We sell drives and motors online to small machine builders, and need an AC servo motor for feed axes.
Most of our returns are encoder faults, and every motor travels singly by parcel.

1. Rating: 450 W at 1500 rpm, that is 2.86 N m continuously; 8.92 N m for short accelerations; top speed 3000 rpm.
2. It runs from our 400 V class drive on 380 to 480 V mains, which may sag by 10 %. The drive gives 2.6 A continuously and 8 A at peak, and handles overload.
3. Position feedback: 20 bits a turn, sent serially, from a 5 V supply.
4. Customers' loads reach 14 kg cm² at the shaft. That may be at most five times the rotor's own inertia.
5. The machine has an 80 H7 bore, 6 mm deep, and four M6 threads on a 100 mm circle. The coupling takes 30 mm of 16 h6 shaft with a 5 mm key and an M5 end thread; the shaft's tip is 40 mm from the mounting face.
6. Shaft load: 490 N sideways at the tip and 98 N thrust either way, for 15,000 hours at 1500 rpm.
7. Space behind the face: 155 mm long and 100 mm square; on the connector side up to 62 mm from the axis, without plugs.
8. Our power cable's hood is held by four M3 screws, 21.5 by 32 mm apart. The encoder cable has a ten-pole round push-lock plug.
9. Halls reach 40 °C, without cooling air. IP67, except where the shaft comes out; customers must be able to add an oil seal there.
10. At most 3.6 kg, to stay in the 4 kg parcel rate.
11. Our bench must be able to change the encoder electronics without disturbing the bearings.
12. 20,000 a year, at a factory cost of 150 euros. The maker builds motors; its press frees only one part a stroke.

## Design

The rating, the inertia and the length pull against each other, so I start there. 2.86 N m at 1500 rpm is 449 W. The load of 14 kg cm² asks for a rotor of at least 2.8 kg cm², which is a lot in 155 mm of length. Inertia grows with the fourth power of diameter, so the rotor should be as wide as the stator allows.

**Iron, poles and turns**

A 90 mm flange leaves about 80 mm for the stator. I give it a 54 mm bore and 53 mm of stack, with a 53 mm rotor inside, so the gap is 0.5 mm. The core gives 1.6 kg cm², the magnets 0.9, three end rings 0.35 and the shaft with its fittings about 0.25: 3.1 in all. A 48 mm rotor would keep only (48/53)⁴ = 67 % of that, which is too little.

A distributed winding has overlapping heads. The finished motor is 139 mm long behind the face, so 8 mm more at each end would use up the room. Coils on single teeth have heads of only 7 mm. With twelve teeth, eight poles give a winding factor of 0.866 and ten give 0.933. Ten also put less flux through each stretch of yoke, so I take ten.

Turns are boxed in from both sides. I estimate that each coil links 0.50 mWb, still to be measured. With 70 turns and four coils to a phase, the linkage is 280 × 0.966 × 0.991 × 0.50 mWb = 0.134 Wb. That makes 3/√2 × 5 × 0.134 = 1.42 N m/A, so rated torque takes about 2.1 A with friction and iron drag. The back EMF at 3000 rpm is √3 × 1571 × 0.134 = 365 V between lines, against a bus of 484 V on sagging 380 V mains. A hundred turns would give 521 V, too much for that bus. Fifty would need more than the drive's 2.6 A.

The price is a small slot. The 0.45 mm wire carries 2.1/0.159 = 13 A/mm², and a phase is 39 m long with 4.2 ohm. Warm, the winding loses about 3 × 2.1² × 4.2 × 1.35 = 75 W. Air round the coils would not carry that away, so coils, pins and connection board are potted in epoxy, and the stator is shrunk into an aluminium frame.

The press limit shapes the stator. Twelve loose teeth would mean 1,272 strokes a motor for the teeth alone. One star, with its teeth linked by 0.5 mm bridges at the bore, takes 106. The bridges leak some flux, but the bore comes out round. Bobbins of glass-filled PPS are wound by machine and slid on from outside; then the heated yoke ring drops over the star. This saves the labour of putting wire into a closed stator, which the cost aim would not bear. Star, yoke and rotor sheets each need their own strip, with more scrap than nested punching.

The rotor sheets are 0.5 mm electrical steel, like the stator's. Twelve teeth and ten poles cog every 360/60 = 6°, so two rows of magnets stand 3° apart. The poles sit half of that off the sheet's tongue, and turning one stack over gives the second row from the same die. At 3000 rpm a 7.5 g magnet pulls with 18 N; adhesive and a 0.3 mm aramid band hold it.

**Shaft and bearings**

The side load acts 54.5 mm before the middle of the front bearing, and the bearings are 79 mm apart. The front one carries 490 × 133.5/79 = 828 N, the rear one 338 N. A 6204 in front reaches about 40,000 h at 1500 rpm. The rear one also takes all thrust. With 98 N inward and 140 N from the wave washer, its equivalent load is about 590 N, and a 6202 reaches 24,000 h.

The rear bearing is fixed, so the shaft grows away from the encoder. A circlip holds its inner ring and a screwed plate its outer ring. The front bearing slides against the wave washer, whose 140 N, or 124 N in its widest room, exceeds an outward pull of 98 N. Notches aside, the C45 shaft is most stressed where its 18 mm seal land meets the front bearing: 490 × 46.5/573 = 40 MPa. Tripled for a sharp notch, that is 120 MPa, against about 250 MPa that C45 endures in rotating bending. At peak torque the key sees about 30 MPa.

**Housing without leaks**

The bare stack could be the outside wall, but then 105 seams between sheets would have to hold water out. A cast barrel would need draft, and boring it away over 43 mm. An extruded 6063 frame between two die-cast A380 brackets avoids both. At 20,000 a year, castings are also the cheaper way to the brackets, encoder base and cover; milling from solid would not fit the cost. In cast iron the housings would grow from about 0.8 to 2.1 kg and break the parcel limit.

Four M4 screws enter the frame from each end. At peak torque each carries 8.92 N m/(4 × 47 mm) = 47 N across the joint, which its clamping friction covers with about 0.1 × 3,000 = 300 N. Each of the four housing joints has a spigot and a 1 mm O-ring squeezed to 0.75, and both receptacles sit on flat gaskets. The front hub has an empty 35 mm seat, 9 mm deep, for a standard 18 × 35 × 7 oil seal.

Shrinking in the stator swells the frame's ends, by an estimated 0.075 to 0.09 mm. I have them turned under size by about that much. The front bracket therefore fits only a frame that already holds its stator.

**Reading 20 bits**

A magnetic ring with 32 pole pairs would need each period divided 32,768 times. A glass disc with 512 lines needs 2,048, so I take the optical way. The disc sits on a stainless hub at the shaft's end, with a lamp below and the sensor under the board above. Air round the board may reach 95 °C, so it needs parts rated for 125 °C. That rules out the small JST GH connector for its harness, which is rated only to 85 °C. A latched one for 125 °C takes its place. I keep 13 by 6 mm of the board and 9 mm of height for it, and any make that fits this room will do. Its wires bend aside 1 mm below the cover's roof.

**Leads, assembly, repair**

Three 0.5 mm² leads run from the power receptacle along the floor of the rear bracket to a latched plug. The plug goes through a hatch in the rear wall onto the stator's header, rated 7 A. The earth lead has its own screw. Five thin wires join the encoder receptacle to the board, long enough to hold the cover aside. No lead crosses to the rotor.

The stator is built, potted and shrunk into the frame. The rear bracket, already fitted out, is screwed on and the stator plugged in. The rotor enters from the front and gets its circlip; then come front bracket, encoder base, hub with disc, board and cover. To change the board, the bench takes out four cover screws, one plug and three board screws; the lamp's leads slip out of their sockets. The new board must then learn its zero and its correction table, for which the bench needs a reference encoder; I have yet to ask if it has one.

**Check against the brief**

- Rated torque, peak torque and heat: to be tested. I estimate 90 °C at the frame and 115 °C in the class F winding. But the housing's 0.05 m² then sheds only about 0.05 × 12 × 50 = 30 W of the winding's 75 W. The flange must pass on the rest; if customers' machines can't take it, which is to be asked, the frame needs more surface. There is no temperature sensor in the winding; the drive guards it by current. A frame at 90 °C burns a hand at a short touch, and it must stay bare to shed its heat. So the mounting instructions ask for an airy guard wherever people can reach the motor, the frame carries a hot-surface mark opposite the connectors, and the heat test includes such a guard.
- Current: 2.1 A rated, and about 6.5 A at peak; to be tested.
- Top speed: met by calculation at light load, 365 V against 484 V. The torque left there depends on the winding's inductance, not yet worked out. Full peak torque will not last up to 3000 rpm on weak mains.
- Resolution: 512 × 2,048 = 1,048,576 steps, or 20 bits, by calculation. The harness has wires for 5 V and serial data, but the board's sensor and chips are not in the program; they must be chosen, and all this is to be tested. Accuracy is to be tested, and so is the glass disc in a dropped parcel.
- Inertia: met, 14/3.1 = 4.5, with five allowed.
- Machine and coupling: met. The 80 h7 spigot is 5 mm high in a 6 mm bore, the holes lie on 100 mm, and 30 mm of 16 h6 shaft, with 5 mm key and M5 thread, ends at 40 mm.
- Cables: the hood's screws fit, at 21.5 by 32 mm. Whether the plugs match the JAE JNY and DDK CM10 receptacles, pin for pin, must be confirmed by the buyer.
- Shaft load and life: met by calculation, with 24,000 h at the weaker bearing against 15,000. Grease life at this heat is to be worked out from the bearing maker's chart and tested; it may call for a high-temperature grease.
- Space: met. 139 mm long, 90.3 mm square at the flange's drafted back edge, and 57 mm from the axis to the tip of the power receptacle's guide lip; the limits are 155, 100 and 62.
- IP67: to be tested. The shaft opening is unsealed until a customer adds the seal.
- Mass: met, 3.2 kg of 3.6.
- Encoder repair: met if the bench has a reference encoder, though the lamp comes out only after the hub with its disc. A damaged winding can't be repaired, as it is potted.
- Cost: not costed; the maker's quote against 150 euros is needed before release. Die castings, the extrusion, machine-wound bobbins and the one-piece star serve it.

design.py (build123d, millimetres) builds the pieces and their assembly, and ends with product, the parts list, where each made piece names the folder of its shop programs. Its other words: bodies: what moves as one, the first standing still; joins: how the copies of a body hold; joints: a tree, each at 0 in the pose drawn; flexible: thin and springy; cables: drawn only; order: each copy with the way it comes from, and how far; show: about six seconds of the product at work; stands: false if it is held, hung or bolted down; mounted: what a wall, door or bench holds; part_of: the larger machine; in_place: wound, tied or threaded where it sits; yearly: how many are made in a year; spec: the ratings, loads, sizes and flows of such a product; drives: what moves each axis; tolerances: datums, sizes and fits that matter, by piece. Part 1 of 3:

FILE: design.py
"""AC servo motor, 450 W at 1500 rpm, 400 V, 90 mm flange, 20-bit optical encoder.

The housings and the shaft share one frame: z runs along the shaft from the flange face
toward the encoder, y is up, and the connectors look toward -x.
"""
from functools import cache
from math import cos, pi, radians, sin, sqrt, tan

from build123d import *


# Joints between the housings, along the shaft
FLANGE_T, FRAME_FROM, FRAME_TO, BASE_FROM, COVER_FROM, LENGTH = 10, 30, 73, 103, 111, 139
DRAFT, CORE_DRAFT, STOCK, LEAD_IN = 1, 2, 0.5, 0.5  # die castings

FLANGE, FLANGE_DIAGONAL, BOLT_CIRCLE, BOLT_HOLE = 90, 120, 100, 6.6
SPIGOT_D, SPIGOT_H = 80, 5
RECESS_R, RECESS_FLOOR, RECESS_DRAFT, RECESS_BLEND, HUB_R = 36.5, 1.5, 4, 1.5, 24
SPOKE_W, SPOKE_TOP, SPOKE_DRAFT, SPOKES = 6, -2, 10, 3
SEAL_SEAT_D, SEAL_SEAT_TO = 35, 4  # takes the optional ISO 6194 oil seal 18 x 35 x 7
SEAL_STOP_D = 31  # bore of the shoulder that stops the seal
NOTCH_W, NOTCH_DEPTH, NOTCH_DRAFT = 8.6, 5, 8

# Ribbed body
BODY_R, RIB_IN, RIB_OUT, RIB_BLEND = 44.5, 20, 28, 0.8
GROOVE_W, GROOVE_PITCH = 2, 3.3
BAND_TO, BAND_BLEND, RELIEF_TO, RELIEF_AT = 14, 1.5, 26.5, 43
TIE_AT, TIE_LENGTH, TIE_THREAD, TIE_SEAT = (40.5, 24), 35, 13, 96.5
RIB_CORE_AT, RIB_CORE_D, RIB_CORE_FROM, TIE_LEAD_D, TIE_LEAD_TO = (40.2, -24.1), 4.6, 5.5, 3.4, 15
BAR_TO, BAR_END, TAIL_R = 78, 17, 42
LUG_IN, LUG_SLOPE, LUG_ROUND, LUG_SCREW_AT = 13, 30, 2.5, (40.5, -23)
COVER_FLANGE_T, COVER_FLANGE_ROUND, COVER_R, COVER_END_R, COVER_ROUND, COVER_BLEND, COVER_WALL = 4, 0.6, 39.5, 36, 2, 1.5, 2.5

# Spigots and their O-rings
FRAME_PILOT_D, TAIL_PILOT_D, PILOT_PLAY = 85.5, 74, 0.04
SOCKET_UNDER, SPIGOT_UNDER = 0.09, 0.07  # the frame's ends are turned under size, and swell to slide fits when the stator is shrunk in
PILOT_H, SOCKET_DEPTH = 4.5, 5
FRAME_PILOT_H, REAR_SOCKET_DEPTH, COVER_PILOT_H, COVER_SOCKET_DEPTH = 6, 6.3, 3.7, 4
CORD, GLAND_W, GLAND_DEPTH, GLAND_LAND, RAMP_L, RAMP_ANGLE = 1, 1.5, 0.75, 1.5, 1.2, 20
STATOR_STOP_D, UNDERCUT_W, UNDERCUT_DEPTH = 78.6, 1.1, 0.25  # the frame's shoulder for the stator
ROOM_R, ROOM_FLOOR_R, STACK_ROOM_D = 40.3, 39.3, 81.4

# Power receptacle on its pad
PAD_FACE, PAD_W, PAD_TO, PAD_ROUND, POWER_Z, POWER_TILT = 52, 38, 101.5, 1, 87.5, 8
HOOD_PITCH, HOOD_SINK_D, POWER_SCREW_AT, PAD_LEAD = (21.5, 32), 3.8, (7.8, 6), 7.4
KEY_POCKET, KEY_POCKET_AT = (4.5, 3.2, 1), (4, 15.5)
SHROUD, SHROUD_H, POWER_PITCH = (8, 28), 3, 4.2
POWER_POLES = {"U": 1, "V": 2, "W": 3, "earth": 6}  # from the top; the places of a brake's two contacts are blind
POWER_FLANGE, POWER_EAR_R, POWER_FLANGE_T = (11, 29.5), 3.8, 1.2
POWER_WINDOW, POWER_LOBE, WINDOW_DRAFT = (7, 26), 4.5, 1.5
POWER_RECESS, RECESS_PLAY, GASKET_T = 1.6, 0.2, 0.4  # gaskets of 0.5, squeezed

# Encoder receptacle on its boss
SIGNAL_FACE, SIGNAL_Y, SIGNAL_Z, SIGNAL_FLANGE, SIGNAL_PITCH = 41, -16, 125, 21, 16
SIGNAL_FLANGE_T, BARREL_D, BARREL_H = 1.6, 15, 8
SIGNAL_HOLE_D, SIGNAL_TAIL, SIGNAL_RIB_AT, SIGNAL_RIB_D = 13, 5, 35.5, 6

# Shaft end: 16 h6, with a DIN 6885 keyway, 5 P9, and an M5 thread behind its centre
SHAFT_D, SHAFT_TIP, SHAFT_STEP, SEAL_LAND_D, SEAL_LAND_FROM = 16, -40, -10, 18, -6
KEY_W, KEY_L, KEY_FROM, KEYWAY_DEPTH, KEY_ANGLE, KEY_FIT, TIP_THREAD = 5, 20, -39, 3, 188, 0.03, 12

# Bearings, sealed on both sides, as bore, outside, width, and their places
FRONT_BEARING, REAR_BEARING = (20, 47, 14), (15, 35, 11)
FRONT_BEARING_Z, REAR_BEARING_Z, SEAT_PLAY, JOURNAL_FIT = 7.5, 88, 0.01, 0.005
FRONT_FLOOR, FRONT_SEAT_FLOOR, FRONT_NEST_R, REAR_NEST_R, REAR_HOLE_D = 5.5, 6, 26.5, 21, 30
PLATE_D, PLATE_T, PLATE_GAP, PLATE_SCREW_R = 53, 3, 0.2, 22  # the plate bears on the ring alone; its screws take 0.3 N m
PLATE_PEG_R, PLATE_PEG_D, PLATE_PEG_H, PLATE_PEG_HOLE, PLATE_PEG_DEPTH = 22.5, 3, 1.5, 3.3, 2
WAVE_T, WAVE_W, WAVES = 0.6, 3.5, 3
CIRCLIP_T, CIRCLIP_GROOVE_D, CIRCLIP_GROOVE_W = 1, 14.3, 1.1  # DIN 471

# Stator: 12 teeth
SHEET, SHEETS, STACK_FROM = 0.5, 106, 25
TEETH, STATOR_D, STATOR_BORE, SHRINK_FIT, STATOR_TURN = 12, 80, 54, 0.1, 15
TOOTH_W, SHOE_W, SHOE_AT, BRIDGE, SLOT_MOUTH, YOKE_AT, TOOTH_SEAT, TOOTH_FIT = 7.4, 10, 27.8, 0.5, 2, 35, 0.5, 0.02
TAB_W, TAB_H, TAB_ANGLE, TAB_PLAY = 3, 0.4, 30, 0.3  # keys the yoke to the frame
BOBBIN_WALL, BOBBIN_PLAY, BOBBIN_END_PLAY, BOBBIN_HEAD, BOBBIN_DRAFT, SLOT_GAP = 0.8, 0.1, 0.3, 7, 0.6, 0.25
PIN_D, PIN_L, PIN_R, PIN_OFFSET, PIN_BOSS, PIN_DEPTH, PIN_HEAD = 1, 7.2, 37, 3.5, 3, 3.5, (1.5, 0.5)
TURNS, WIRE_D, WIRE_ROOM, PIN_POINT = 70, 0.45, 1.5, 0.2  # 0.51 over the enamel, laid in layers; all coils are wound the same way
SEPARATOR_T, SEPARATOR_FROM, SEPARATOR_W = 0.25, 27.6, 8.4  # parts the two coils in each slot
RESIN_D, RESIN_BORE, RESIN_FROM, RESIN_TO = 78, 54.6, 17, 88  # the potting shuts in coils, pins and board
RING_BOARD_D, RING_BOARD_BORE, BOARD_T, LEAD_HOLE = 77.5, 57, 1.6, 1.3
HEADER_R, HEADER_ANGLE, HEADER_PITCH = 30.3, 60, 5
HATCH_R, HATCH_W, HATCH_FROM, HATCH_ARC = 30.1, 7.2, 43, 53  # the opening in the rear bracket through which the stator is plugged
EARTH_ANGLE, EARTH_R, EARTH_SEAT = 270, 33, 92.5

# Rotor: 10 poles in two skewed rows
POLES, SKEW, ROTOR_D, BAND_T = 10, 3, 53, 0.3
MAGNET_T, MAGNET_EDGE, MAGNET_L, MAGNET_GAP, NIB_H = 3.5, 1.4, 26.2, 1.2, 0.6
CORE_SEAT_D, CORE_FIT, COLLAR_D, NECK_D = 24, 0.04, 27, 19.5
TONGUE_W, TONGUE_H, TONGUE_PLAY, CORE_KEYWAY_DEPTH = 4, 1.2, 0.1, 1.6  # keys the rotor sheets to the shaft
END_RING_D, END_RING_T, BALANCE_R, BALANCE_D, BALANCE_HOLES = 52.4, 2.5, 21, 3, 12
END_RING_FIT = 0.06  # tighter than the core, as the austenitic rings grow more than the shaft when warm

# Encoder
STUB_D, STUB_FROM, STUB_TO, STUB_THREAD, STUB_PLAY = 10, 104, 113, 9, 0.005
FLAT_AT, FLAT_FROM, TANG_FROM, TANG_PLAY = 5.5, 101.5, 102, 0.1  # the hub's tang lies on a flat of the shaft
BASE_FLOOR_T, BASE_HOLE_D, BASE_SCREW_R, BOSS_D = 2.5, 18, 24.5, 7
HUB_D, HUB_FROM, HUB_TOP, HUB_FLANGE_D, HUB_FLANGE_T, HUB_NOSE_D, HUB_WEB = 16, 104.5, 120, 20, 1.5, 12, 3
DISC_D, DISC_T, DISC_Z, DISC_PLAY, TRACK_R = 46, 1, 118, 0.01, 19.5
BOARD_D, BOARD_BORE, BOARD_Z, POST_R, POST_TURN = 65, 15, 121, 28.5, 40
DOWEL_D, DOWEL_L, DOWEL_R, DOWEL_TURN, DOWEL_DEPTH, DOWEL_FIT, DOWEL_POST_D = 2.5, 10, 29.5, 135, 5, 0.02, 5.5
OPTICS_ANGLE, HOLDER_T, HOLDER_SCREW_AT, HOLDER_PEG_AT, PEG_D = 80, 2.5, (22, 7.5), (27, -5), 2
LAMP_D, LAMP_H, LAMP_LEAD_R, LAMP_LEAD_D, LAMP_PITCH = 4.7, 4, 27, 0.45, 2.54
SOCKET_AT, MOULDED_PLAY = (13, -16), 0.2

# Wiring
LEAD_D, LEAD_LANE, LANE_PITCH, LEAD_LEVEL, LOOP_R = 1.3, 32.5, 2, 93.5, 4.5
HARNESS_LANE, HARNESS_LEVEL, HARNESS_LOOP = 26, 133, 3.5

# Labels as length, width and the place of their middle
VOLT_LABEL, NAMEPLATE, HOT_LABEL, LABEL_T = (24, 10, 53), (20, 36, 53), (25, 25, 53), 0.15

# Metric threads: pitch, tap drill and ISO 273 clearance hole
PITCH = {2.5: 0.45, 3: 0.5, 4: 0.7, 5: 0.8}
TAP_DRILL = {2.5: 2.05, 3: 2.5, 4: 3.3, 5: 4.2}
CLEARANCE = {2.5: 2.9, 3: 3.4, 4: 4.5}
LUG_THREAD, POST_THREAD, BOSS_THREAD, PAD_THREAD, SIGNAL_THREAD = 7, 7.5, 7.5, 6, 5  # depths

# Sizes that follow from those above
STACK = SHEET * SHEETS
STACK_TO = STACK_FROM + STACK
STACK_MIDDLE = STACK_FROM + STACK / 2
CORE_R = ROTOR_D / 2 - BAND_T - MAGNET_T
END_RING_BORE = CORE_SEAT_D + CORE_FIT - END_RING_FIT
FRONT_NEST_TO = FRONT_BEARING_Z + FRONT_BEARING[2]
REAR_FLOOR = REAR_BEARING_Z + REAR_BEARING[2]
REAR_NEST_FROM = REAR_BEARING_Z + PLATE_GAP
BASE_FLOOR = BASE_FROM + SOCKET_DEPTH
BASE_DECK = BASE_FLOOR + BASE_FLOOR_T
RING_BOARD_Z = STACK_TO + BOBBIN_HEAD
TIE_WAIST = (FRAME_TO - STOCK + TIE_SEAT) / 2
HALF_SLOT = tan(pi / TEETH)
UP = (Align.CENTER, Align.CENTER, Align.MIN)
DOWN = (Align.CENTER, Align.CENTER, Align.MAX)
OVER = Rot(180, 0, 0)


def lean(height, angle=DRAFT):
    """How far a drafted wall moves over a height."""
    return height * tan(radians(angle))


def swung(point, angle):
    """A point turned about the shaft."""
    c, s = cos(radians(angle)), sin(radians(angle))
    return point[0] * c - point[1] * s, point[0] * s + point[1] * c


def pattern(point, count, start=0):
    """A point repeated evenly round the shaft."""
    return [swung(point, start + 360 * k / count) for k in range(count)]


def level(z):
    return Plane.XY.offset(z)


BOLTS = pattern((BOLT_CIRCLE / 2, 0), 4, 45)
TIES = pattern(TIE_AT, 4)
RIB_CORES = pattern(RIB_CORE_AT, 4)
LUG_SCREWS = pattern(LUG_SCREW_AT, 4)
PLATE_SCREWS = pattern((PLATE_SCREW_R, 0), 3, 60)
PLATE_PEGS = pattern((PLATE_PEG_R, 0), 3)
BASE_SCREWS = pattern((BASE_SCREW_R, 0), 3)
POSTS = pattern((POST_R, 0), 3, POST_TURN)
DOWELS = pattern((DOWEL_R, 0), 2, DOWEL_TURN)
EARTH_AT = swung((EARTH_R, 0), EARTH_ANGLE)
HOLDER_SCREW, HOLDER_PEG = swung(HOLDER_SCREW_AT, OPTICS_ANGLE), swung(HOLDER_PEG_AT, OPTICS_ANGLE)
LAMP_LEADS = [swung((LAMP_LEAD_R, side * LAMP_PITCH / 2), OPTICS_ANGLE) for side in (-1, 1)]
COIL_ANGLES = [STATOR_TURN + 360 * k / TEETH for k in range(TEETH)]
PINS = [swung((PIN_R, side * PIN_OFFSET), angle) for angle in COIL_ANGLES for side in (-1, 1)]
HEADER_POLES = {phase: (HEADER_R, (k - 1) * HEADER_PITCH) for k, phase in enumerate("UVW")}
HEADER_PADS = {phase: swung(pole, HEADER_ANGLE) for phase, pole in HEADER_POLES.items()}
PAD = Plane((-PAD_FACE, 0, POWER_Z), x_dir=(0, 0, 1), z_dir=(-1, 0, 0))
POWER = Plane(PAD * Rot(0, 0, POWER_TILT))
SIGNAL = Plane((-SIGNAL_FACE, SIGNAL_Y, SIGNAL_Z), x_dir=(0, 0, 1), z_dir=(-1, 0, 0))
HOOD_HOLES = [(i * HOOD_PITCH[0] / 2, j * HOOD_PITCH[1] / 2) for i in (-1, 1) for j in (-1, 1)]
POWER_SCREWS = pattern(POWER_SCREW_AT, 2)
POWER_PINS = {name: (0, (3.5 - pole) * POWER_PITCH) for name, pole in POWER_POLES.items()}
SIGNAL_SCREWS = pattern((SIGNAL_PITCH / 2, SIGNAL_PITCH / 2), 4)
SIGNAL_PINS = [(2.2 * (k - (n - 1) / 2), 2.2 * row) for row, n in ((1, 3), (0, 4), (-1, 3)) for k in range(n)]


# Sketches and features that several pieces share

def outline(points, plane=Plane.XY):
    """A closed outline; a third number rounds that corner."""
    with BuildSketch() as sketch:
        with BuildLine():
            Polyline(*[p[:2] for p in points], close=True)
        make_face()
        for x, y, radius in (p for p in points if len(p) == 3):
            fillet(sketch.vertices().sort_by_distance((x, y, 0))[0], radius)
    face = sketch.face()
    return plane * (face if face.normal_at().Z > 0 else -face)


def half_section(points):
    """Radius and z of a round body."""
    return outline(points, Plane.XZ)


def oblong(x0, x1, y0, y1, z, radius=0):
    corner = (radius,) if radius else ()
    return outline([(x, y, *corner) for x, y in ((x0, y0), (x1, y0), (x1, y1), (x0, y1))], level(z))


def drill_depth(thread, depth):
    """A blind tap hole is drilled three pitches deeper than its thread."""
    return depth + 3 * PITCH[thread]


@cache
def tapped_hole(thread, depth):
    """A blind threaded hole, from z = 0 down."""
    core, bottom = TAP_DRILL[thread] / 2, -drill_depth(thread, depth)
    with BuildPart() as hole:
        revolve(half_section([(0, 0), (thread / 2, 0), (thread / 2, -depth), (core, -depth), (core, bottom), (0, bottom - lean(core, 31))]), Axis.Z)
    return hole.part


@cache
def boss(d, height, draft=CORE_DRAFT):
    """A drafted boss that hangs down from its top face at z = 0."""
    with BuildPart() as part:
        Cone(d / 2 + lean(height, draft), d / 2, height, align=DOWN)
    return part.part


def pilot(d, face, height=PILOT_H):
    """Radius and z along a spigot, from its tip to the joint face, past the O-ring gland."""
    r = (d - PILOT_PLAY) / 2
    steps = [(r - 0.3, height), (r, height - 0.3), (r, GLAND_LAND + GLAND_W), (d / 2 - GLAND_DEPTH, GLAND_LAND + GLAND_W),
             (d / 2 - GLAND_DEPTH, GLAND_LAND), (r, GLAND_LAND), (r, 0)]
    return [(radius, face + z) for radius, z in steps]


def socket(d, face, depth=SOCKET_DEPTH):
    """Radius and z along the bore that takes a spigot, from the ramp that squeezes its O-ring to the floor."""
    return [(d / 2 + lean(RAMP_L, RAMP_ANGLE), face), (d / 2, face + RAMP_L), (d / 2, face + depth)]


def cast_pilot(d, face, height=PILOT_H):
    """A spigot as cast, with its stock, from its root to its tip."""
    return [(d / 2 + STOCK + lean(height), face + STOCK), (d / 2 + STOCK, face + height + STOCK)]


def outside_of(profile):
    """All that lies outside and beyond a turned profile, which runs from its innermost point outward."""
    (r0, z0), (_, z1) = profile[0], profile[-1]
    far = z0 + (z0 - z1)
    return half_section([*profile, (FLANGE_DIAGONAL, z1), (FLANGE_DIAGONAL, far), (r0, far)])


def inside_of(profile):
    return half_section([(0, profile[0][1]), *profile, (0, profile[-1][1])])


def lug_section(z, radius):
    """The rib that ends in a cover lug, on the +x side."""
    less = lean(z - FRAME_TO)
    root, top = RIB_OUT + 1, BODY_R - less
    return outline([(root, -RIB_OUT + less), (top, -RIB_OUT + less, radius), (top, -LUG_IN - less + lean(LUG_ROUND, LUG_SLOPE), radius),
                    (top - 6, -LUG_IN - less + lean(LUG_ROUND + 6, LUG_SLOPE))])


def lugged_section(z, radius, blend):
    """The round body with its four lugs blended into it."""
    with BuildSketch() as sketch:
        Circle(radius)
        with PolarLocations(0, 4):
            add(lug_section(z, blend))
        fillet([v for v in sketch.vertices() if abs(Vector(v).length - radius) < 0.01 and abs(v.Y) > 1], blend)
    return sketch.face()


def lugged_ring(z):
    """The outline that the encoder base and the cover's flange carry on from the rear bracket."""
    return level(z) * lugged_section(BASE_FROM, TAIL_R, LUG_ROUND)


def power_outline(more=0):
    """The power receptacle's flange, which widens to its two ears."""
    (x, y), half_w, half_l = POWER_SCREW_AT, POWER_FLANGE[0] / 2, POWER_FLANGE[1] / 2
    half = [(half_w - 0.8, -half_l, 3), (x + POWER_EAR_R + 1.4, y + 1.8, POWER_EAR_R), (half_w + 0.5, y + POWER_EAR_R + 1), (half_w, half_l, 3)]
    with BuildSketch() as sketch:
        add(outline([*half, *[(-px, -py, *r) for px, py, *r in half]]))
        if more:
            offset(amount=more)
    return sketch.face()


# Turned faces of the housings, as radius and z

FRONT_JOINT = [(STACK_ROOM_D / 2 - 1, FRAME_FROM + PILOT_H), *pilot(FRAME_PILOT_D, FRAME_FROM)]
FRONT_STACK_ROOM = [(STACK_ROOM_D / 2, FRAME_FROM + PILOT_H), (STACK_ROOM_D / 2, STACK_FROM - 1), (ROOM_FLOOR_R, STACK_FROM - 2)]
FRONT_SEAT_R = (FRONT_BEARING[1] + SEAT_PLAY) / 2
FRONT_SEAT = [(FRONT_SEAT_R + LEAD_IN, FRONT_NEST_TO), (FRONT_SEAT_R, FRONT_NEST_TO - LEAD_IN), (FRONT_SEAT_R, FRONT_SEAT_FLOOR)]
MOUNTING_FACE = [(SPIGOT_D / 2 - LEAD_IN, -SPIGOT_H), (SPIGOT_D / 2, LEAD_IN - SPIGOT_H), (SPIGOT_D / 2, 0)]
SEAL_SEAT = [(SEAL_SEAT_D / 2 + LEAD_IN, -SPIGOT_H), (SEAL_SEAT_D / 2, LEAD_IN - SPIGOT_H), (SEAL_SEAT_D / 2, SEAL_SEAT_TO)]
FRAME_END, BORE_FROM = FRAME_TO + FRAME_PILOT_H, FRAME_FROM + SOCKET_DEPTH
FRAME_BORE = [*socket(FRAME_PILOT_D - SOCKET_UNDER, FRAME_FROM), (STATOR_D / 2 + LEAD_IN, BORE_FROM), (STATOR_D / 2, BORE_FROM + LEAD_IN),
              (STATOR_D / 2, STACK_TO), (STATOR_STOP_D / 2, STACK_TO), (STATOR_STOP_D / 2, FRAME_END)]
FRAME_JOINT = [(STATOR_STOP_D / 2 - 1, FRAME_END), *pilot(FRAME_PILOT_D - SPIGOT_UNDER, FRAME_TO, FRAME_PILOT_H)]
REAR_SOCKET = socket(FRAME_PILOT_D, FRAME_TO, REAR_SOCKET_DEPTH)
REAR_SEAT_R = (REAR_BEARING[1] + SEAT_PLAY) / 2
REAR_SEAT = [(PLATE_D / 2, REAR_NEST_FROM - 1), (PLATE_D / 2, REAR_NEST_FROM), (REAR_SEAT_R + LEAD_IN, REAR_NEST_FROM),
             (REAR_SEAT_R, REAR_NEST_FROM + LEAD_IN), (REAR_SEAT_R, REAR_FLOOR)]
TAIL_BORE_R = TAIL_PILOT_D / 2 - COVER_WALL
TAIL_JOINT = [(TAIL_BORE_R - 1, BASE_FROM + PILOT_H), *pilot(TAIL_PILOT_D, BASE_FROM)]
TAIL_FACE = [(TAIL_BORE_R, BASE_FROM + PILOT_H + STOCK), (TAIL_BORE_R, BASE_FROM)]
BASE_SOCKET = [*socket(TAIL_PILOT_D, BASE_FROM), (TAIL_PILOT_D / 2 - 1, BASE_FLOOR)]
BASE_JOINT = [(TAIL_BORE_R - 1, COVER_FROM + COVER_PILOT_H), *pilot(TAIL_PILOT_D, COVER_FROM, COVER_PILOT_H)]
COVER_SOCKET = socket(TAIL_PILOT_D, COVER_FROM, COVER_SOCKET_DEPTH)
COVER_ROOM = [(TAIL_PILOT_D / 2 - 0.3, COVER_FROM - STOCK), (TAIL_PILOT_D / 2 - 0.5, COVER_FROM + COVER_FLANGE_T), (COVER_END_R - COVER_WALL + 0.2, LENGTH - COVER_WALL, 1.5)]


# Housings

def front_recess():
    """The hollow between hub and spigot, crossed by three low spokes."""
    slope = lean(SPIGOT_H + RECESS_FLOOR, RECESS_DRAFT)
    with BuildPart() as part:
        revolve(half_section([(HUB_R, -SPIGOT_H), (RECESS_R, -SPIGOT_H), (RECESS_R - slope, RECESS_FLOOR), (HUB_R + slope, RECESS_FLOOR)]), Axis.Z)
        with BuildSketch(level(RECESS_FLOOR)):
            with PolarLocations((HUB_R + RECESS_R) / 2, SPOKES):
                Rectangle(RECESS_R - HUB_R + 4, SPOKE_W + 2 * lean(RECESS_FLOOR - SPOKE_TOP, SPOKE_DRAFT))
        extrude(amount=SPOKE_TOP - RECESS_FLOOR, taper=SPOKE_DRAFT, mode=Mode.SUBTRACT)
        fillet(part.edges().filter_by_position(Axis.Z, SPOKE_TOP - 0.1, SPOKE_TOP + 0.1).filter_by(GeomType.LINE), 0.6)
        fillet([e for e in part.edges() if e.center().Z > SPOKE_TOP - 0.1 and (e.geom_type != GeomType.LINE or e.center().Z > RECESS_FLOOR - 0.1)], RECESS_BLEND)
    return part.part


def front_ribs(more, height):
    """The pair of ribs on the +x side of the front bracket, blended into the round body."""
    top, inner, outer = BODY_R + more, RIB_IN - more, RIB_OUT + more
    toe, root = ((sqrt((top - 0.1) ** 2 - y ** 2), y) for y in (inner - 2, inner))
    with BuildPart() as part:
        extrude(outline([(RIB_OUT + 2, toe[1]), toe, (*root, RIB_BLEND), (top, inner, RIB_BLEND), (top, outer, RIB_BLEND), (RIB_OUT + 2, outer)],
                        level(FLANGE_T)), height, taper=DRAFT)
        mirror(about=Plane.XZ)
    return part.part


def front_band(more):
    """The band that ties a pair of ribs together behind the flange, blended into both."""
    with BuildPart() as part:
        extrude(oblong(RIB_OUT + 2, BODY_R + more, -TIE_AT[1], TIE_AT[1], FLANGE_T), BAND_TO + BAND_BLEND - FLANGE_T, taper=DRAFT)
        with BuildSketch(Plane.YZ):
            with Locations((0, BAND_TO)):
                RectangleRounded(2 * (RIB_IN - more + 0.2), FLANGE_T, BAND_BLEND, align=(Align.CENTER, Align.MIN))
        extrude(amount=FLANGE, mode=Mode.SUBTRACT)
    return part.part


@cache
def front_casting():
    body_to = FRAME_FROM + STOCK
    root, tip = lean(FRAME_FROM - FLANGE_T), FRAME_FROM + PILOT_H + STOCK
    with BuildPart() as part:
        with BuildSketch(level(FLANGE_T)) as flange:
            Rectangle(FLANGE + 2 * lean(FLANGE_T), FLANGE + 2 * lean(FLANGE_T))
            Circle(FLANGE_DIAGONAL / 2 + lean(FLANGE_T), mode=Mode.INTERSECT)
            fillet(flange.vertices(), 2)
        extrude(amount=-FLANGE_T - STOCK, taper=DRAFT)
        revolve(inside_of([(SPIGOT_D / 2 + STOCK, -SPIGOT_H), (SPIGOT_D / 2 + STOCK + lean(SPIGOT_H), 0)]), Axis.Z)
        revolve(inside_of([(BODY_R + root - 0.05, FLANGE_T), (BODY_R - 0.05, body_to), *cast_pilot(FRAME_PILOT_D, FRAME_FROM)]), Axis.Z)
        # flats that clear the heads of the mounting bolts
        with PolarLocations(0, 4, 45):
            with Locations((RELIEF_AT, 0, FLANGE_T)):
                Box(FLANGE_T, RIB_IN, RELIEF_TO - FLANGE_T, align=(Align.MIN, Align.CENTER, Align.MIN), mode=Mode.SUBTRACT)
        with PolarLocations(0, 4):
            add(front_ribs(root, body_to - FLANGE_T))
            add(front_band(root))
        add(front_recess(), mode=Mode.SUBTRACT)
        for angle in range(0, 360, 90):
            extrude(Rot(0, 0, angle) * notch_section(), NOTCH_DEPTH + STOCK, taper=NOTCH_DRAFT, mode=Mode.SUBTRACT)
        # winding room, bearing nest and its webs
        revolve(half_section([(0, tip), (ROOM_R, tip), (ROOM_FLOOR_R, FRONT_FLOOR, 1.5), (FRONT_NEST_R + lean(FRONT_NEST_TO - FRONT_FLOOR, CORE_DRAFT), FRONT_FLOOR, 1.5),
                              (FRONT_NEST_R, FRONT_NEST_TO), (FRONT_SEAT_R - 0.3, FRONT_NEST_TO), (FRONT_SEAT_R - 0.8, FRONT_SEAT_FLOOR + STOCK, 0.8),
                              (SEAL_STOP_D / 2, FRONT_SEAT_FLOOR + STOCK), (SEAL_STOP_D / 2 + 0.1, SEAL_SEAT_TO - STOCK), (SEAL_SEAT_D / 2 - 0.7, SEAL_SEAT_TO - STOCK, 0.8),
                              (SEAL_SEAT_D / 2 - 0.3, -SPIGOT_H), (0, -SPIGOT_H)]), Axis.Z, mode=Mode.SUBTRACT)
        with BuildSketch(level(FRONT_FLOOR)):
            with PolarLocations((FRONT_NEST_R + ROOM_R) / 2, 6, 30):
                Rectangle(ROOM_R - FRONT_NEST_R + 1, 3)
        extrude(amount=BAND_TO - FRONT_FLOOR, taper=CORE_DRAFT)
        # cored leads for the mounting holes, and holes that lighten the ribs without a screw
        with Locations(*[Pos(x, y, FLANGE_T) for x, y in BOLTS]):
            add(boss(BOLT_HOLE - 1.1, FLANGE_T + STOCK), mode=Mode.SUBTRACT)
        with Locations(*[Pos(x, y, TIE_LEAD_TO) for x, y in TIES]):
            add(boss(TIE_LEAD_D, TIE_LEAD_TO - NOTCH_DEPTH), mode=Mode.SUBTRACT)
        with Locations(*[Pos(x, y, RIB_CORE_FROM) * OVER for x, y in RIB_CORES]):
            add(boss(RIB_CORE_D, body_to - RIB_CORE_FROM, DRAFT), mode=Mode.SUBTRACT)
    return part.part


def notch_section():
    """The mouth of the notch round a tie screw's head."""
    with BuildSketch(level(-STOCK)) as sketch:
        with Locations((TIE_AT[0] + NOTCH_W / 2, TIE_AT[1])):
            SlotCenterToCenter(NOTCH_W, NOTCH_W + 2 * lean(NOTCH_DEPTH + STOCK, NOTCH_DRAFT))
    return sketch.sketch


def make_front_bracket():
    with BuildPart() as part:
        add(front_casting())
        revolve(outside_of(FRONT_JOINT), Axis.Z, mode=Mode.SUBTRACT)
        revolve(outside_of(MOUNTING_FACE), Axis.Z, mode=Mode.SUBTRACT)
        for bore in (FRONT_STACK_ROOM, FRONT_SEAT, SEAL_SEAT):
            revolve(inside_of(bore), Axis.Z, mode=Mode.SUBTRACT)
        with Locations(*BOLTS):
            Hole(BOLT_HOLE / 2)
        with Locations(*TIES):
            Hole(CLEARANCE[4] / 2)
    return part.part


@cache
def frame_section():
    with BuildSketch() as sketch:
        Circle(BODY_R)
        with PolarLocations(0, 4):
            with GridLocations(1, RIB_IN + RIB_OUT, 1, 2):
                Rectangle(BODY_R, RIB_OUT - RIB_IN, align=(Align.MIN, Align.CENTER))
        fillet([v for v in sketch.vertices() if abs(Vector(v).length - BODY_R) < 0.01 and abs(v.Y) > 1], RIB_BLEND)
        fillet([v for v in sketch.vertices() if abs(max(abs(v.X), abs(v.Y)) - BODY_R) < 0.01 and abs(v.Y) > 1], 0.4)
        with PolarLocations(BODY_R, 4):
            with GridLocations(1, RIB_IN + RIB_OUT, 1, 2):
                with GridLocations(1, GROOVE_PITCH, 1, 2):
                    Circle(GROOVE_W / 2, mode=Mode.SUBTRACT)
        Circle(STATOR_STOP_D / 2 - STOCK, mode=Mode.SUBTRACT)
        with PolarLocations(STATOR_D / 2 - 1, 1, TAB_ANGLE):  # way for the yoke's tab
            RectangleRounded(2 * (1 + TAB_H + 1.5 * TAB_PLAY), TAB_W + 2 * TAB_PLAY, 0.4, mode=Mode.SUBTRACT)
    return sketch.face()


def make_frame():
    with BuildPart() as part:
        extrude(level(FRAME_FROM) * frame_section(), FRAME_END - FRAME_FROM)
        revolve(outside_of(FRAME_JOINT), Axis.Z, mode=Mode.SUBTRACT)
        revolve(inside_of(FRAME_BORE), Axis.Z, mode=Mode.SUBTRACT)
        with Locations((0, 0, STACK_TO)):  # undercut at the stator's shoulder
            Cylinder(STATOR_D / 2 + UNDERCUT_DEPTH, UNDERCUT_W, align=DOWN, mode=Mode.SUBTRACT)
        with Locations(*[Pos(x, y, FRAME_TO) for x, y in TIES], *[Pos(x, y, FRAME_FROM) * OVER for x, y in TIES]):
            add(tapped_hole(4, TIE_THREAD), mode=Mode.SUBTRACT)
    return part.part


def key_pocket():
    """The pocket that keys the hood of the cable plug."""
    with BuildSketch() as sketch:
        RectangleRounded(*KEY_POCKET[:2], 1.4)
    return sketch.face()


def power_window():
    """The mouth of the cored way for the power leads, with a lobe on each side that lightens the pad."""
    x, y = (size / 2 + 0.5 for size in POWER_WINDOW)
    half = [(x, -y, 2.5), (x + POWER_LOBE, 1.5, 1.5), (x, 3.5, 1.5), (x, y, 2.5)]
    return outline([*half, *[(-px, -py, r) for px, py, r in half]], POWER.offset(STOCK + 1))


def pad_leads():
    """Where the slide's pins stand in the pad's screw holes."""
    return [*[PAD * Pos(x, y) for x, y in HOOD_HOLES], *[POWER * Pos(x, y) for x, y in POWER_SCREWS]]


def hatch():
    """The cored opening over the stator's header, with room for the leads beside the plug"""
    with BuildPart() as part:
        with BuildSketch(level(BASE_FROM + STOCK)):
            SlotArc(CenterArc((0, 0), HATCH_R, HATCH_FROM, HATCH_ARC, mode=Mode.PRIVATE), HATCH_W)
        extrude(amount=BASE_FROM + STOCK - REAR_FLOOR, dir=(0, 0, -1), taper=-CORE_DRAFT)
    return part.part


# The rear bracket's hollow as cast, from its mouth to the floor
REAR_ROOM = [(FRAME_PILOT_D / 2 - STOCK + lean(REAR_SOCKET_DEPTH, CORE_DRAFT), FRAME_TO - STOCK), (FRAME_PILOT_D / 2 - STOCK, FRAME_TO + REAR_SOCKET_DEPTH - STOCK),
             (ROOM_R, FRAME_TO + REAR_SOCKET_DEPTH - STOCK), (ROOM_FLOOR_R, REAR_FLOOR, 1.5)]


@cache
def rear_casting():
    start, end = FRAME_TO - STOCK, BASE_FROM + STOCK
    nest_from = REAR_NEST_FROM - STOCK
    pad_face, pad_side = -PAD_FACE - STOCK - lean(PAD_TO - start), PAD_W / 2 + lean(PAD_TO - POWER_Z)
    with BuildPart() as side:
        extrude(oblong(RIB_OUT + 2, BODY_R, RIB_IN, RIB_OUT, start, RIB_BLEND), TIE_SEAT - start, taper=DRAFT / 2)
        extrude(oblong(RIB_OUT + 2, BODY_R + lean(STOCK), -RIB_IN, BAR_END, start), BAR_TO - start, taper=DRAFT)
    with BuildPart() as pad:
        extrude(outline([(pad_face, -pad_side, 1.5), (4 - ROOM_R, -pad_side), (4 - ROOM_R, pad_side + 3), (0.05 - BODY_R, pad_side + 3),
                         (0.05 - BODY_R, pad_side, 1.5), (pad_face, pad_side, 1.5)], level(start)), PAD_TO - start, taper=DRAFT)
        fillet([e for e in pad.edges().group_by(Axis.Z)[-1] if e.center().Y < pad_side + 2 and e.center().X < -ROOM_R], PAD_ROUND)
    with BuildPart() as part:
        stations = [(start, BODY_R - 0.05, RIB_BLEND), (BAR_TO, BODY_R - 0.05 - lean(BAR_TO - start), RIB_BLEND), (end, TAIL_R, LUG_ROUND)]
        loft([level(z) * lugged_section(z, radius, blend) for z, radius, blend in stations], ruled=True)
        revolve(inside_of(cast_pilot(TAIL_PILOT_D, BASE_FROM)), Axis.Z)
        with PolarLocations(0, 4):
            add(side.part)
        add(pad.part)
        extrude(oblong(-BODY_R, -ROOM_R + 6, -RIB_IN - 2, 2 - PAD_W / 2, start), TIE_SEAT - start, taper=DRAFT / 2)  # joins the pad to the rib below it
        # winding room, bearing nest and screw bosses
        revolve(half_section([(0, start), *REAR_ROOM, (REAR_NEST_R + lean(REAR_FLOOR - nest_from, CORE_DRAFT), REAR_FLOOR, 1.5),
                              (REAR_NEST_R, nest_from), (REAR_SEAT_R - 0.3, nest_from), (REAR_SEAT_R - 0.7, REAR_FLOOR - STOCK, 0.8), (REAR_HOLE_D / 2, REAR_FLOOR - STOCK),
                              (REAR_HOLE_D / 2 + lean(end - REAR_FLOOR, CORE_DRAFT), end), (TAIL_BORE_R - 0.6, end), (TAIL_BORE_R - 0.4, end + PILOT_H), (0, end + PILOT_H)]),
                Axis.Z, mode=Mode.SUBTRACT)
        with Locations(*[Pos(x, y, nest_from) * OVER for x, y in PLATE_SCREWS]):
            add(boss(BOSS_D, REAR_FLOOR - nest_from))
        with Locations(*[Pos(x, y, nest_from) * OVER for x, y in PLATE_PEGS]):
            add(boss(BOSS_D - 1, REAR_FLOOR - nest_from))
        with BuildSketch(level(REAR_FLOOR)):
            with PolarLocations(BASE_SCREW_R, len(BASE_SCREWS)):
                Circle(BOSS_D / 2)
                Rectangle(BASE_SCREW_R - REAR_NEST_R + 2, BOSS_D, align=(Align.MAX, Align.CENTER))
        extrude(amount=EARTH_SEAT - REAR_FLOOR, taper=CORE_DRAFT)
        with Locations(Pos(*EARTH_AT, EARTH_SEAT - STOCK) * OVER):
            add(boss(BOSS_D, REAR_FLOOR - EARTH_SEAT + STOCK))
        add(hatch(), mode=Mode.SUBTRACT)
        # cored way for the wires, cored leads for the screw holes, and holes that lighten the lugs
        with Locations(*[Pos(x, y, TIE_WAIST) * way for x, y in TIES for way in (Rot(), OVER)]):
            add(boss(TIE_LEAD_D, TIE_WAIST - start), mode=Mode.SUBTRACT)
        extrude(power_window(), ROOM_R - PAD_FACE - 6, taper=WINDOW_DRAFT, mode=Mode.SUBTRACT)
        with Locations(*[place * Pos(0, 0, -PAD_LEAD) * OVER for place in pad_leads()]):
            add(boss(TAP_DRILL[3] - 0.2, PAD_LEAD + 2, DRAFT), mode=Mode.SUBTRACT)
        with Locations(*[Pos(x, y, BASE_FROM - LUG_THREAD) for x, y in LUG_SCREWS]):
            add(boss(RIB_CORE_D, BASE_FROM - LUG_THREAD - start, DRAFT), mode=Mode.SUBTRACT)
    return part.part


def make_rear_bracket():
    with BuildPart() as part:
        add(rear_casting())
        split(bisect_by=level(FRAME_TO))
        revolve(outside_of(TAIL_JOINT), Axis.Z, mode=Mode.SUBTRACT)
        for bore in (REAR_SOCKET, REAR_SEAT, TAIL_FACE):
            revolve(inside_of(bore), Axis.Z, mode=Mode.SUBTRACT)
        with Locations(PAD):
            Box(FLANGE, FLANGE, 3, align=UP, mode=Mode.SUBTRACT)
            with Locations(*HOOD_HOLES):
                add(tapped_hole(3, PAD_THREAD), mode=Mode.SUBTRACT)
                Cone(0, HOOD_SINK_D / 2, HOOD_SINK_D / 2, align=DOWN, mode=Mode.SUBTRACT)
        extrude(PAD * Pos(*KEY_POCKET_AT) * key_pocket(), -KEY_POCKET[2], mode=Mode.SUBTRACT)
        extrude(POWER * power_outline(RECESS_PLAY), -POWER_RECESS, mode=Mode.SUBTRACT)
        with Locations(*[POWER * Pos(x, y, -POWER_RECESS) for x, y in POWER_SCREWS]):
            add(tapped_hole(3, PAD_THREAD), mode=Mode.SUBTRACT)
        with Locations(*TIES):
            Hole(CLEARANCE[4] / 2, 2 * LENGTH)
        with Locations(*PLATE_SCREWS):
            Hole(CLEARANCE[3] / 2, 2 * LENGTH)
        with Locations(*[Pos(x, y, REAR_NEST_FROM) * OVER for x, y in PLATE_PEGS]):
            Hole(PLATE_PEG_HOLE / 2, PLATE_PEG_DEPTH)
        with Locations(*[Pos(x, y, BASE_FROM) for x, y in LUG_SCREWS]):
            Hole(3 / 2, LUG_THREAD)
        with Locations(Pos(*EARTH_AT, EARTH_SEAT)):  # bare seat for the earth lug
            Cylinder(BOSS_D / 2 + STOCK, STOCK, align=DOWN, mode=Mode.SUBTRACT)
        with Locations(Pos(*EARTH_AT, EARTH_SEAT) * OVER):
            add(tapped_hole(3, PAD_THREAD), mode=Mode.SUBTRACT)
        with Locations(*[Pos(x, y, BASE_FROM) for x, y in BASE_SCREWS]):
            add(tapped_hole(3, BOSS_THREAD), mode=Mode.SUBTRACT)
    return part.part


@cache
def base_casting():
    start, end = BASE_FROM - STOCK, COVER_FROM + STOCK
    with BuildPart() as part:
        extrude(lugged_ring(start), end - start, taper=DRAFT)
        revolve(inside_of(cast_pilot(TAIL_PILOT_D, COVER_FROM, COVER_PILOT_H)), Axis.Z)
        revolve(inside_of([(TAIL_PILOT_D / 2 - 0.4, start), (TAIL_PILOT_D / 2 - 0.6, BASE_FLOOR), (BASE_HOLE_D / 2, BASE_FLOOR),
                           (BASE_HOLE_D / 2 + lean(BASE_FLOOR_T, CORE_DRAFT), BASE_DECK), (TAIL_BORE_R - 0.3, BASE_DECK, 1), (TAIL_BORE_R, end + COVER_PILOT_H)]), Axis.Z, mode=Mode.SUBTRACT)
        # feet, board posts and the boss for the optics
        with Locations(*[Pos(x, y, start) * OVER for x, y in BASE_SCREWS]):
            add(boss(BOSS_D, BASE_FLOOR - start))
        with Locations(Pos(*HOLDER_SCREW, BASE_FROM + STOCK) * OVER):
            add(boss(BOSS_D, BASE_FLOOR - BASE_FROM - STOCK))
        with Locations(*[Pos(x, y, BOARD_Z + STOCK) for x, y in POSTS]):
            add(boss(BOSS_D - 1, BOARD_Z + STOCK - BASE_DECK))
        with Locations(*[Pos(x, y, BOARD_Z + STOCK) for x, y in DOWELS]):
            add(boss(DOWEL_POST_D, BOARD_Z + STOCK - BASE_DECK))
    return part.part


DOWEL_DRILL, DOWEL_SINK_D = 2.3, 3.1

def make_encoder_base():
    with BuildPart() as part:
        add(base_casting())
        split(bisect_by=level(BASE_FROM))
        split(bisect_by=level(BOARD_Z), keep=Keep.BOTTOM)
        revolve(half_section([*BASE_SOCKET, (TAIL_PILOT_D / 2 - 1, BASE_FROM)]), Axis.Z, mode=Mode.SUBTRACT)
        revolve(outside_of(BASE_JOINT), Axis.Z, mode=Mode.SUBTRACT)
        with Locations(*LUG_SCREWS, *BASE_SCREWS):
            Hole(CLEARANCE[3] / 2, 2 * LENGTH)
        with Locations(HOLDER_SCREW):
            Hole(3 / 2, 2 * LENGTH)
        with Locations(HOLDER_PEG):
            Hole((PEG_D + MOULDED_PLAY) / 2, 2 * LENGTH)
        with Locations(*[Pos(x, y, BOARD_Z) for x, y in POSTS]):
            add(tapped_hole(3, POST_THREAD), mode=Mode.SUBTRACT)
        with Locations(*[Pos(x, y, BOARD_Z) for x, y in DOWELS]):
            Hole(DOWEL_DRILL / 2, DOWEL_DEPTH + 1)
            CounterSinkHole((DOWEL_D - DOWEL_FIT) / 2, DOWEL_SINK_D / 2, DOWEL_DEPTH, 90)
    return part.part


def signal_hole():
    """The mouth of the cored way for the encoder harness."""
    with BuildSketch(SIGNAL.offset(STOCK + 1)) as sketch:
        Circle(SIGNAL_HOLE_D / 2 + 0.3)
    return sketch.sketch


def cover_room():
    """The cover's hollow; a rib keeps the receptacle's two upper screw holes blind"""
    foot = COVER_FROM + COVER_SOCKET_DEPTH - STOCK
    with BuildPart() as part:
        revolve(inside_of(COVER_ROOM), Axis.Z)
        with Locations(Pos(-SIGNAL_RIB_AT, SIGNAL_Y + SIGNAL_PITCH / 2, foot) * OVER):
            add(boss(SIGNAL_RIB_D, LENGTH - foot), mode=Mode.SUBTRACT)
    return part.part


@cache
def cover_casting():
    start, flange_to, boss_to = COVER_FROM - STOCK, COVER_FROM + COVER_FLANGE_T, SIGNAL_Z + SIGNAL_FLANGE / 2
    slope, half = (COVER_R - COVER_END_R) / (LENGTH - flange_to), SIGNAL_FLANGE / 2 + lean(boss_to - start)
    with BuildPart() as flange:
        extrude(lugged_ring(start), flange_to - start, taper=DRAFT)
        fillet(flange.edges().group_by(Axis.Z)[-1], COVER_FLANGE_ROUND)
    with BuildPart() as part:
        # the cup, with the receptacle's boss blended into it
        revolve(half_section([(0, start), (COVER_R + slope * (flange_to - start), start), (COVER_END_R, LENGTH, COVER_ROUND), (0, LENGTH)]), Axis.Z)
        extrude(oblong(-SIGNAL_FACE - STOCK - lean(boss_to - start), -SIGNAL_FLANGE, SIGNAL_Y - half, SIGNAL_Y + half, start, 1), boss_to - start, taper=DRAFT)
        fillet([e for e in part.edges(Select.LAST) if e.geom_type not in (GeomType.LINE, GeomType.CIRCLE) and e.length > half], COVER_BLEND)
        # the flange, and its blend into the cup
        add(flange.part)
        revolve(half_section([(0, start), (COVER_R + COVER_BLEND, start), (COVER_R + COVER_BLEND, flange_to), (COVER_R, flange_to, COVER_BLEND),
                              (COVER_R - slope * COVER_FLANGE_T, flange_to + COVER_FLANGE_T), (0, flange_to + COVER_FLANGE_T)]), Axis.Z)
        add(cover_room(), mode=Mode.SUBTRACT)
        extrude(signal_hole(), -SIGNAL_FLANGE, taper=CORE_DRAFT, mode=Mode.SUBTRACT)
    return part.part


def make_encoder_cover():
    with BuildPart() as part:
        add(cover_casting())
        split(bisect_by=level(COVER_FROM))
        revolve(inside_of(COVER_SOCKET), Axis.Z, mode=Mode.SUBTRACT)
        with Locations(SIGNAL):
            Box(2 * SIGNAL_FLANGE, SIGNAL_FLANGE + 2, 3, align=UP, mode=Mode.SUBTRACT)
            with Locations(*SIGNAL_SCREWS):
                add(tapped_hole(2.5, SIGNAL_THREAD), mode=Mode.SUBTRACT)
        with Locations(*LUG_SCREWS):
            Hole(CLEARANCE[3] / 2, 2 * LENGTH)
    return part.part


# Rotor

FRONT_JOURNAL_R, REAR_JOURNAL_R = (FRONT_BEARING[0] + JOURNAL_FIT) / 2, (REAR_BEARING[0] + JOURNAL_FIT) / 2
CORE_SEAT_R, CORE_SEAT_FROM, CORE_SEAT_TO = (CORE_SEAT_D + CORE_FIT) / 2, STACK_FROM - END_RING_T, STACK_TO + 2 * END_RING_T
STUB_R, KEYWAY_TO = (STUB_D - STUB_PLAY) / 2, KEY_FROM + KEY_L
SHAFT_FRONT = [(SHAFT_D / 2 - 1, SHAFT_TIP), (SHAFT_D / 2, SHAFT_TIP + 1), (SHAFT_D / 2, SHAFT_STEP), (SEAL_LAND_D / 2 - 0.4, SHAFT_STEP),
               (SEAL_LAND_D / 2, SEAL_LAND_FROM), (SEAL_LAND_D / 2, FRONT_BEARING_Z - 1), (FRONT_JOURNAL_R, FRONT_BEARING_Z),
               (FRONT_JOURNAL_R, FRONT_NEST_TO), (COLLAR_D / 2, FRONT_NEST_TO), (COLLAR_D / 2, CORE_SEAT_FROM)]
SHAFT_REAR = [(STUB_R - LEAD_IN, STUB_TO), (STUB_R, STUB_TO - LEAD_IN), (STUB_R, STUB_FROM), (REAR_JOURNAL_R - LEAD_IN, STUB_FROM),
              (REAR_JOURNAL_R, STUB_FROM - 1), (REAR_JOURNAL_R, REAR_BEARING_Z), (NECK_D / 2, REAR_BEARING_Z), (NECK_D / 2, CORE_SEAT_TO + 1),
              (CORE_SEAT_R - LEAD_IN, CORE_SEAT_TO + 1), (CORE_SEAT_R, CORE_SEAT_TO), (CORE_SEAT_R, CORE_SEAT_FROM), (COLLAR_D / 2, CORE_SEAT_FROM)]
CENTRE_D = {5: 6.5, 4: 5.5}  # mouths of the two 60 degree centres


def make_shaft():
    with BuildPart() as part:
        revolve(inside_of(SHAFT_FRONT + SHAFT_REAR[-2::-1]), Axis.Z)
        with BuildSketch(level(REAR_FLOOR)):  # circlip groove
            Circle(NECK_D / 2)
            Circle(CIRCLIP_GROOVE_D / 2, mode=Mode.SUBTRACT)
        extrude(amount=CIRCLIP_GROOVE_W, mode=Mode.SUBTRACT)
        with BuildSketch(Plane.YZ.offset(SHAFT_D / 2 - KEYWAY_DEPTH)):
            with Locations((0, KEYWAY_TO - KEY_L)):
                SlotCenterToCenter(2 * KEY_L, KEY_W - KEY_FIT, rotation=90)
        extrude(amount=KEY_W, mode=Mode.SUBTRACT)
        with BuildSketch(Plane.YZ.offset(CORE_SEAT_D / 2 - CORE_KEYWAY_DEPTH)):  # way for the sheets' tongues
            with Locations((0, STACK_FROM + STACK)):
                SlotCenterToCenter(2 * STACK, TONGUE_W + TONGUE_PLAY, rotation=90)
        extrude(amount=TONGUE_W, mode=Mode.SUBTRACT)
        with Locations((FLAT_AT, 0, FLAT_FROM)):  # flat for the encoder hub
            Box(NECK_D, NECK_D, STUB_TO - FLAT_FROM, align=(Align.MIN, Align.CENTER, Align.MIN), mode=Mode.SUBTRACT)
        for end, thread, depth in ((Pos(0, 0, SHAFT_TIP) * OVER, 5, TIP_THREAD), (Pos(0, 0, STUB_TO), 4, STUB_THREAD)):
            with Locations(end):
                add(tapped_hole(thread, depth), mode=Mode.SUBTRACT)
                Cone(0, CENTRE_D[thread] / 2, lean(CENTRE_D[thread] / 2, 60), align=DOWN, mode=Mode.SUBTRACT)
    return part.part


def make_key():
    with BuildPart() as part:
        Box(KEY_W, KEY_W, KEY_L, align=(Align.MIN, Align.CENTER, Align.MIN))
        chamfer(part.edges().filter_by(Axis.Z), 0.25)
    return part.part


NIB_W = MAGNET_GAP - 0.1


def make_rotor_lamination():
    """The poles stand half the skew off the tongue, so a stack that is turned over gives the second row"""
    with BuildPart() as part:
        with BuildSketch():
            Circle(CORE_R)
            with PolarLocations(CORE_R, POLES, 180 / POLES - SKEW / 2):
                RectangleRounded(2 * NIB_H, NIB_W, 0.25)
            Circle(CORE_SEAT_D / 2, mode=Mode.SUBTRACT)
            with Locations((CORE_SEAT_D / 2, 0)):
                RectangleRounded(2 * TONGUE_H, TONGUE_W, 0.4)
        extrude(amount=SHEET)
    return part.part


def make_magnet():
    seat = CORE_R + 0.02
    heel, edge = (swung((sqrt(r ** 2 - MAGNET_GAP ** 2 / 4), -MAGNET_GAP / 2), 180 / POLES) for r in (seat, seat + MAGNET_EDGE))
    with BuildPart() as part:
        with BuildSketch():
            with BuildLine():
                ThreePointArc(heel, (seat, 0), (heel[0], -heel[1]))
                Line((heel[0], -heel[1]), (edge[0], -edge[1]))
                ThreePointArc((edge[0], -edge[1]), (CORE_R + MAGNET_T, 0), edge)
                Line(edge, heel)
            make_face()
        extrude(amount=MAGNET_L, dir=(0, 0, 1))
    return part.part


def make_tube(outside, bore, length):
    with BuildPart() as part:
        Cylinder(outside / 2, length, align=UP)
        Hole(bore / 2)
    return part.part


BALANCE_AT = pattern((BALANCE_R, 0), BALANCE_HOLES)


def make_end_ring():
    with BuildPart() as part:
        Cylinder(END_RING_D / 2, END_RING_T, align=UP)
        Hole(END_RING_BORE / 2)
        chamfer(part.edges().filter_by(GeomType.CIRCLE).group_by(SortBy.RADIUS)[0], LEAD_IN)
        with Locations(*BALANCE_AT):
            Hole(BALANCE_D / 2)
    return part.part


def race(size):
    """Radius at which a bearing's inner ring ends."""
    return size[0] / 2 + 0.16 * (size[1] - size[0])


def ball_track(size, play=0):
    """The ring that a bearing's balls sweep."""
    bore, outside, width = size
    with BuildSketch(Plane.XZ) as sketch:
        with Locations(((bore + outside) / 4, width / 2)):
            Circle(0.145 * (outside - bore) + play)
    return sketch.sketch


def make_inner_ring(size):
    with BuildPart() as part:
        Cylinder(race(size), size[2], align=UP)
        Hole(size[0] / 2)
        chamfer(part.edges().filter_by(GeomType.CIRCLE).group_by(SortBy.RADIUS)[0], LEAD_IN)
        revolve(ball_track(size, 0.02), Axis.Z, mode=Mode.SUBTRACT)
    return part.part


def make_outer_ring(size):
    """The outer ring with the balls and both seals."""
    bore, outside, width = size
    lip, rim = race(size) + 0.1, outside / 2 - 0.14 * (outside - bore)
    with BuildPart() as part:
        revolve(half_section([(lip, 0.3), (rim, 0.3), (rim, 0), (outside / 2, 0, LEAD_IN), (outside / 2, width, LEAD_IN), (rim, width),
                              (rim, width - 0.3), (lip, width - 0.3)]), Axis.Z)
        revolve(ball_track(size), Axis.Z)
    return part.part


def make_wave_washer():  # squeezed, and 0.2 higher than its room
    rim, rise = FRONT_BEARING[1] / 2 - 0.3, FRONT_BEARING_Z - FRONT_SEAT_FLOOR + 0.2 - WAVE_T
    waves = [Edge.make_spline([Vector(*swung((r, 0), a), rise * (1 + cos(radians(WAVES * a))) / 2) for a in range(0, 360, 10)], periodic=True)
             for r in (rim - WAVE_W, rim)]
    with BuildPart() as part:
        add(Solid.extrude(Face.make_surface_from_curves(*waves), (0, 0, WAVE_T)))
    return part.part


def make_circlip():
    r = CIRCLIP_GROOVE_D / 2
    with BuildPart() as part:
        with BuildSketch():
            with Locations((-0.5, 0)):
                Circle(r + 1.7)
            with GridLocations(1, 4.4, 1, 2):
                with Locations((r + 1.4, 0)):
                    Circle(1.8)
                    Circle(0.85, mode=Mode.SUBTRACT)
            Circle(r, mode=Mode.SUBTRACT)
            Rectangle(2 * r, 1.2, align=(Align.MIN, Align.CENTER), mode=Mode.SUBTRACT)
        extrude(amount=CIRCLIP_T)
    return part.part


def make_bearing_plate():
    """Three half-sheared pegs locate it, and its rim shuts the leads off from the rotor"""
    with BuildPart() as part:
        Cylinder(PLATE_D / 2, PLATE_T, align=UP)
        Hole(REAR_HOLE_D / 2)
        with Locations(*PLATE_SCREWS):
            Hole(3 / 2)
        with Locations(*PLATE_PEGS):
            Cylinder(PLATE_PEG_D / 2, PLATE_T + PLATE_PEG_H, align=UP)
            Cylinder(PLATE_PEG_D / 2, PLATE_PEG_H, align=UP, mode=Mode.SUBTRACT)
    return part.part


# Stator

def all_round(half):
    """An outline from the upper half of one tooth pitch; a third number rounds a corner."""
    one = [(x, -y, *r) for x, y, *r in half[::-1]] + half
    return [(*swung(p, 360 * k / TEETH), *p[2:]) for k in range(TEETH) for p in one]


BRIDGE_END = swung((STATOR_BORE / 2 + BRIDGE, -SLOT_MOUTH / 2), 180 / TEETH)
TOOTH_OUTLINE = all_round([(YOKE_AT + TOOTH_SEAT, TOOTH_W / 2 - TOOTH_SEAT), (YOKE_AT, TOOTH_W / 2), (SHOE_AT, TOOTH_W / 2), (SHOE_AT, SHOE_W / 2), BRIDGE_END])
YOKE_WINDOW = all_round([(YOKE_AT + TOOTH_SEAT - TOOTH_FIT, TOOTH_W / 2 - TOOTH_SEAT), (YOKE_AT - TOOTH_FIT, TOOTH_W / 2), (YOKE_AT - TOOTH_FIT, YOKE_AT * HALF_SLOT - 0.5)])


def make_tooth_lamination():  # twelve teeth, linked by thin bridges at the bore
    with BuildPart() as part:
        extrude(outline(TOOTH_OUTLINE), SHEET)
        Hole(STATOR_BORE / 2)
    return part.part


def make_yoke_lamination():
    with BuildPart() as part:
        with BuildSketch():
            Circle((STATOR_D + SHRINK_FIT) / 2)
            with PolarLocations((STATOR_D + SHRINK_FIT) / 2, 1, TAB_ANGLE - STATOR_TURN):
                RectangleRounded(2 * TAB_H, TAB_W, 0.2)
            add(outline(YOKE_WINDOW), mode=Mode.SUBTRACT)
        extrude(amount=SHEET)
    return part.part


# A bobbin and its coil lie along +x, about the middle of the stack
BOBBIN_FROM, BOBBIN_TO, BOBBIN_HALF = SHOE_AT, YOKE_AT - BOBBIN_PLAY, STACK / 2 + BOBBIN_HEAD
WINDING_FROM, WINDING_TO = BOBBIN_FROM + BOBBIN_WALL, BOBBIN_TO - BOBBIN_WALL
COIL_FROM, COIL_TO = WINDING_FROM + 0.1, WINDING_TO - 0.1
MOUTH_PLAY = BOBBIN_PLAY + lean(BOBBIN_TO - BOBBIN_FROM, BOBBIN_DRAFT)
BARREL = (TOOTH_W / 2 + MOUTH_PLAY + BOBBIN_WALL, STACK / 2 + BOBBIN_END_PLAY + BOBBIN_WALL + 0.2)
PIN_SEAT = BOBBIN_HALF - WIRE_ROOM
PIN_FEET = [(PIN_R, side * PIN_OFFSET, PIN_SEAT - PIN_DEPTH) for side in (-1, 1)]


def barrel_section(x):
    """The outside of the bobbin's tube, crowned at both ends."""
    y, z = BARREL
    return outline([(-y, -z, 1), (0, -z - 0.1), (y, -z, 1), (y, z, 1), (0, z + 0.1), (-y, z, 1)], Plane.YZ.offset(x))


def tooth_window():
    """The mouth of the bobbin's hole for its tooth."""
    with BuildSketch(Plane.YZ.offset(BOBBIN_TO)) as sketch:
        Rectangle(TOOTH_W + 2 * MOUTH_PLAY, STACK + 2 * (BOBBIN_END_PLAY - BOBBIN_PLAY + MOUTH_PLAY))
    return sketch.sketch
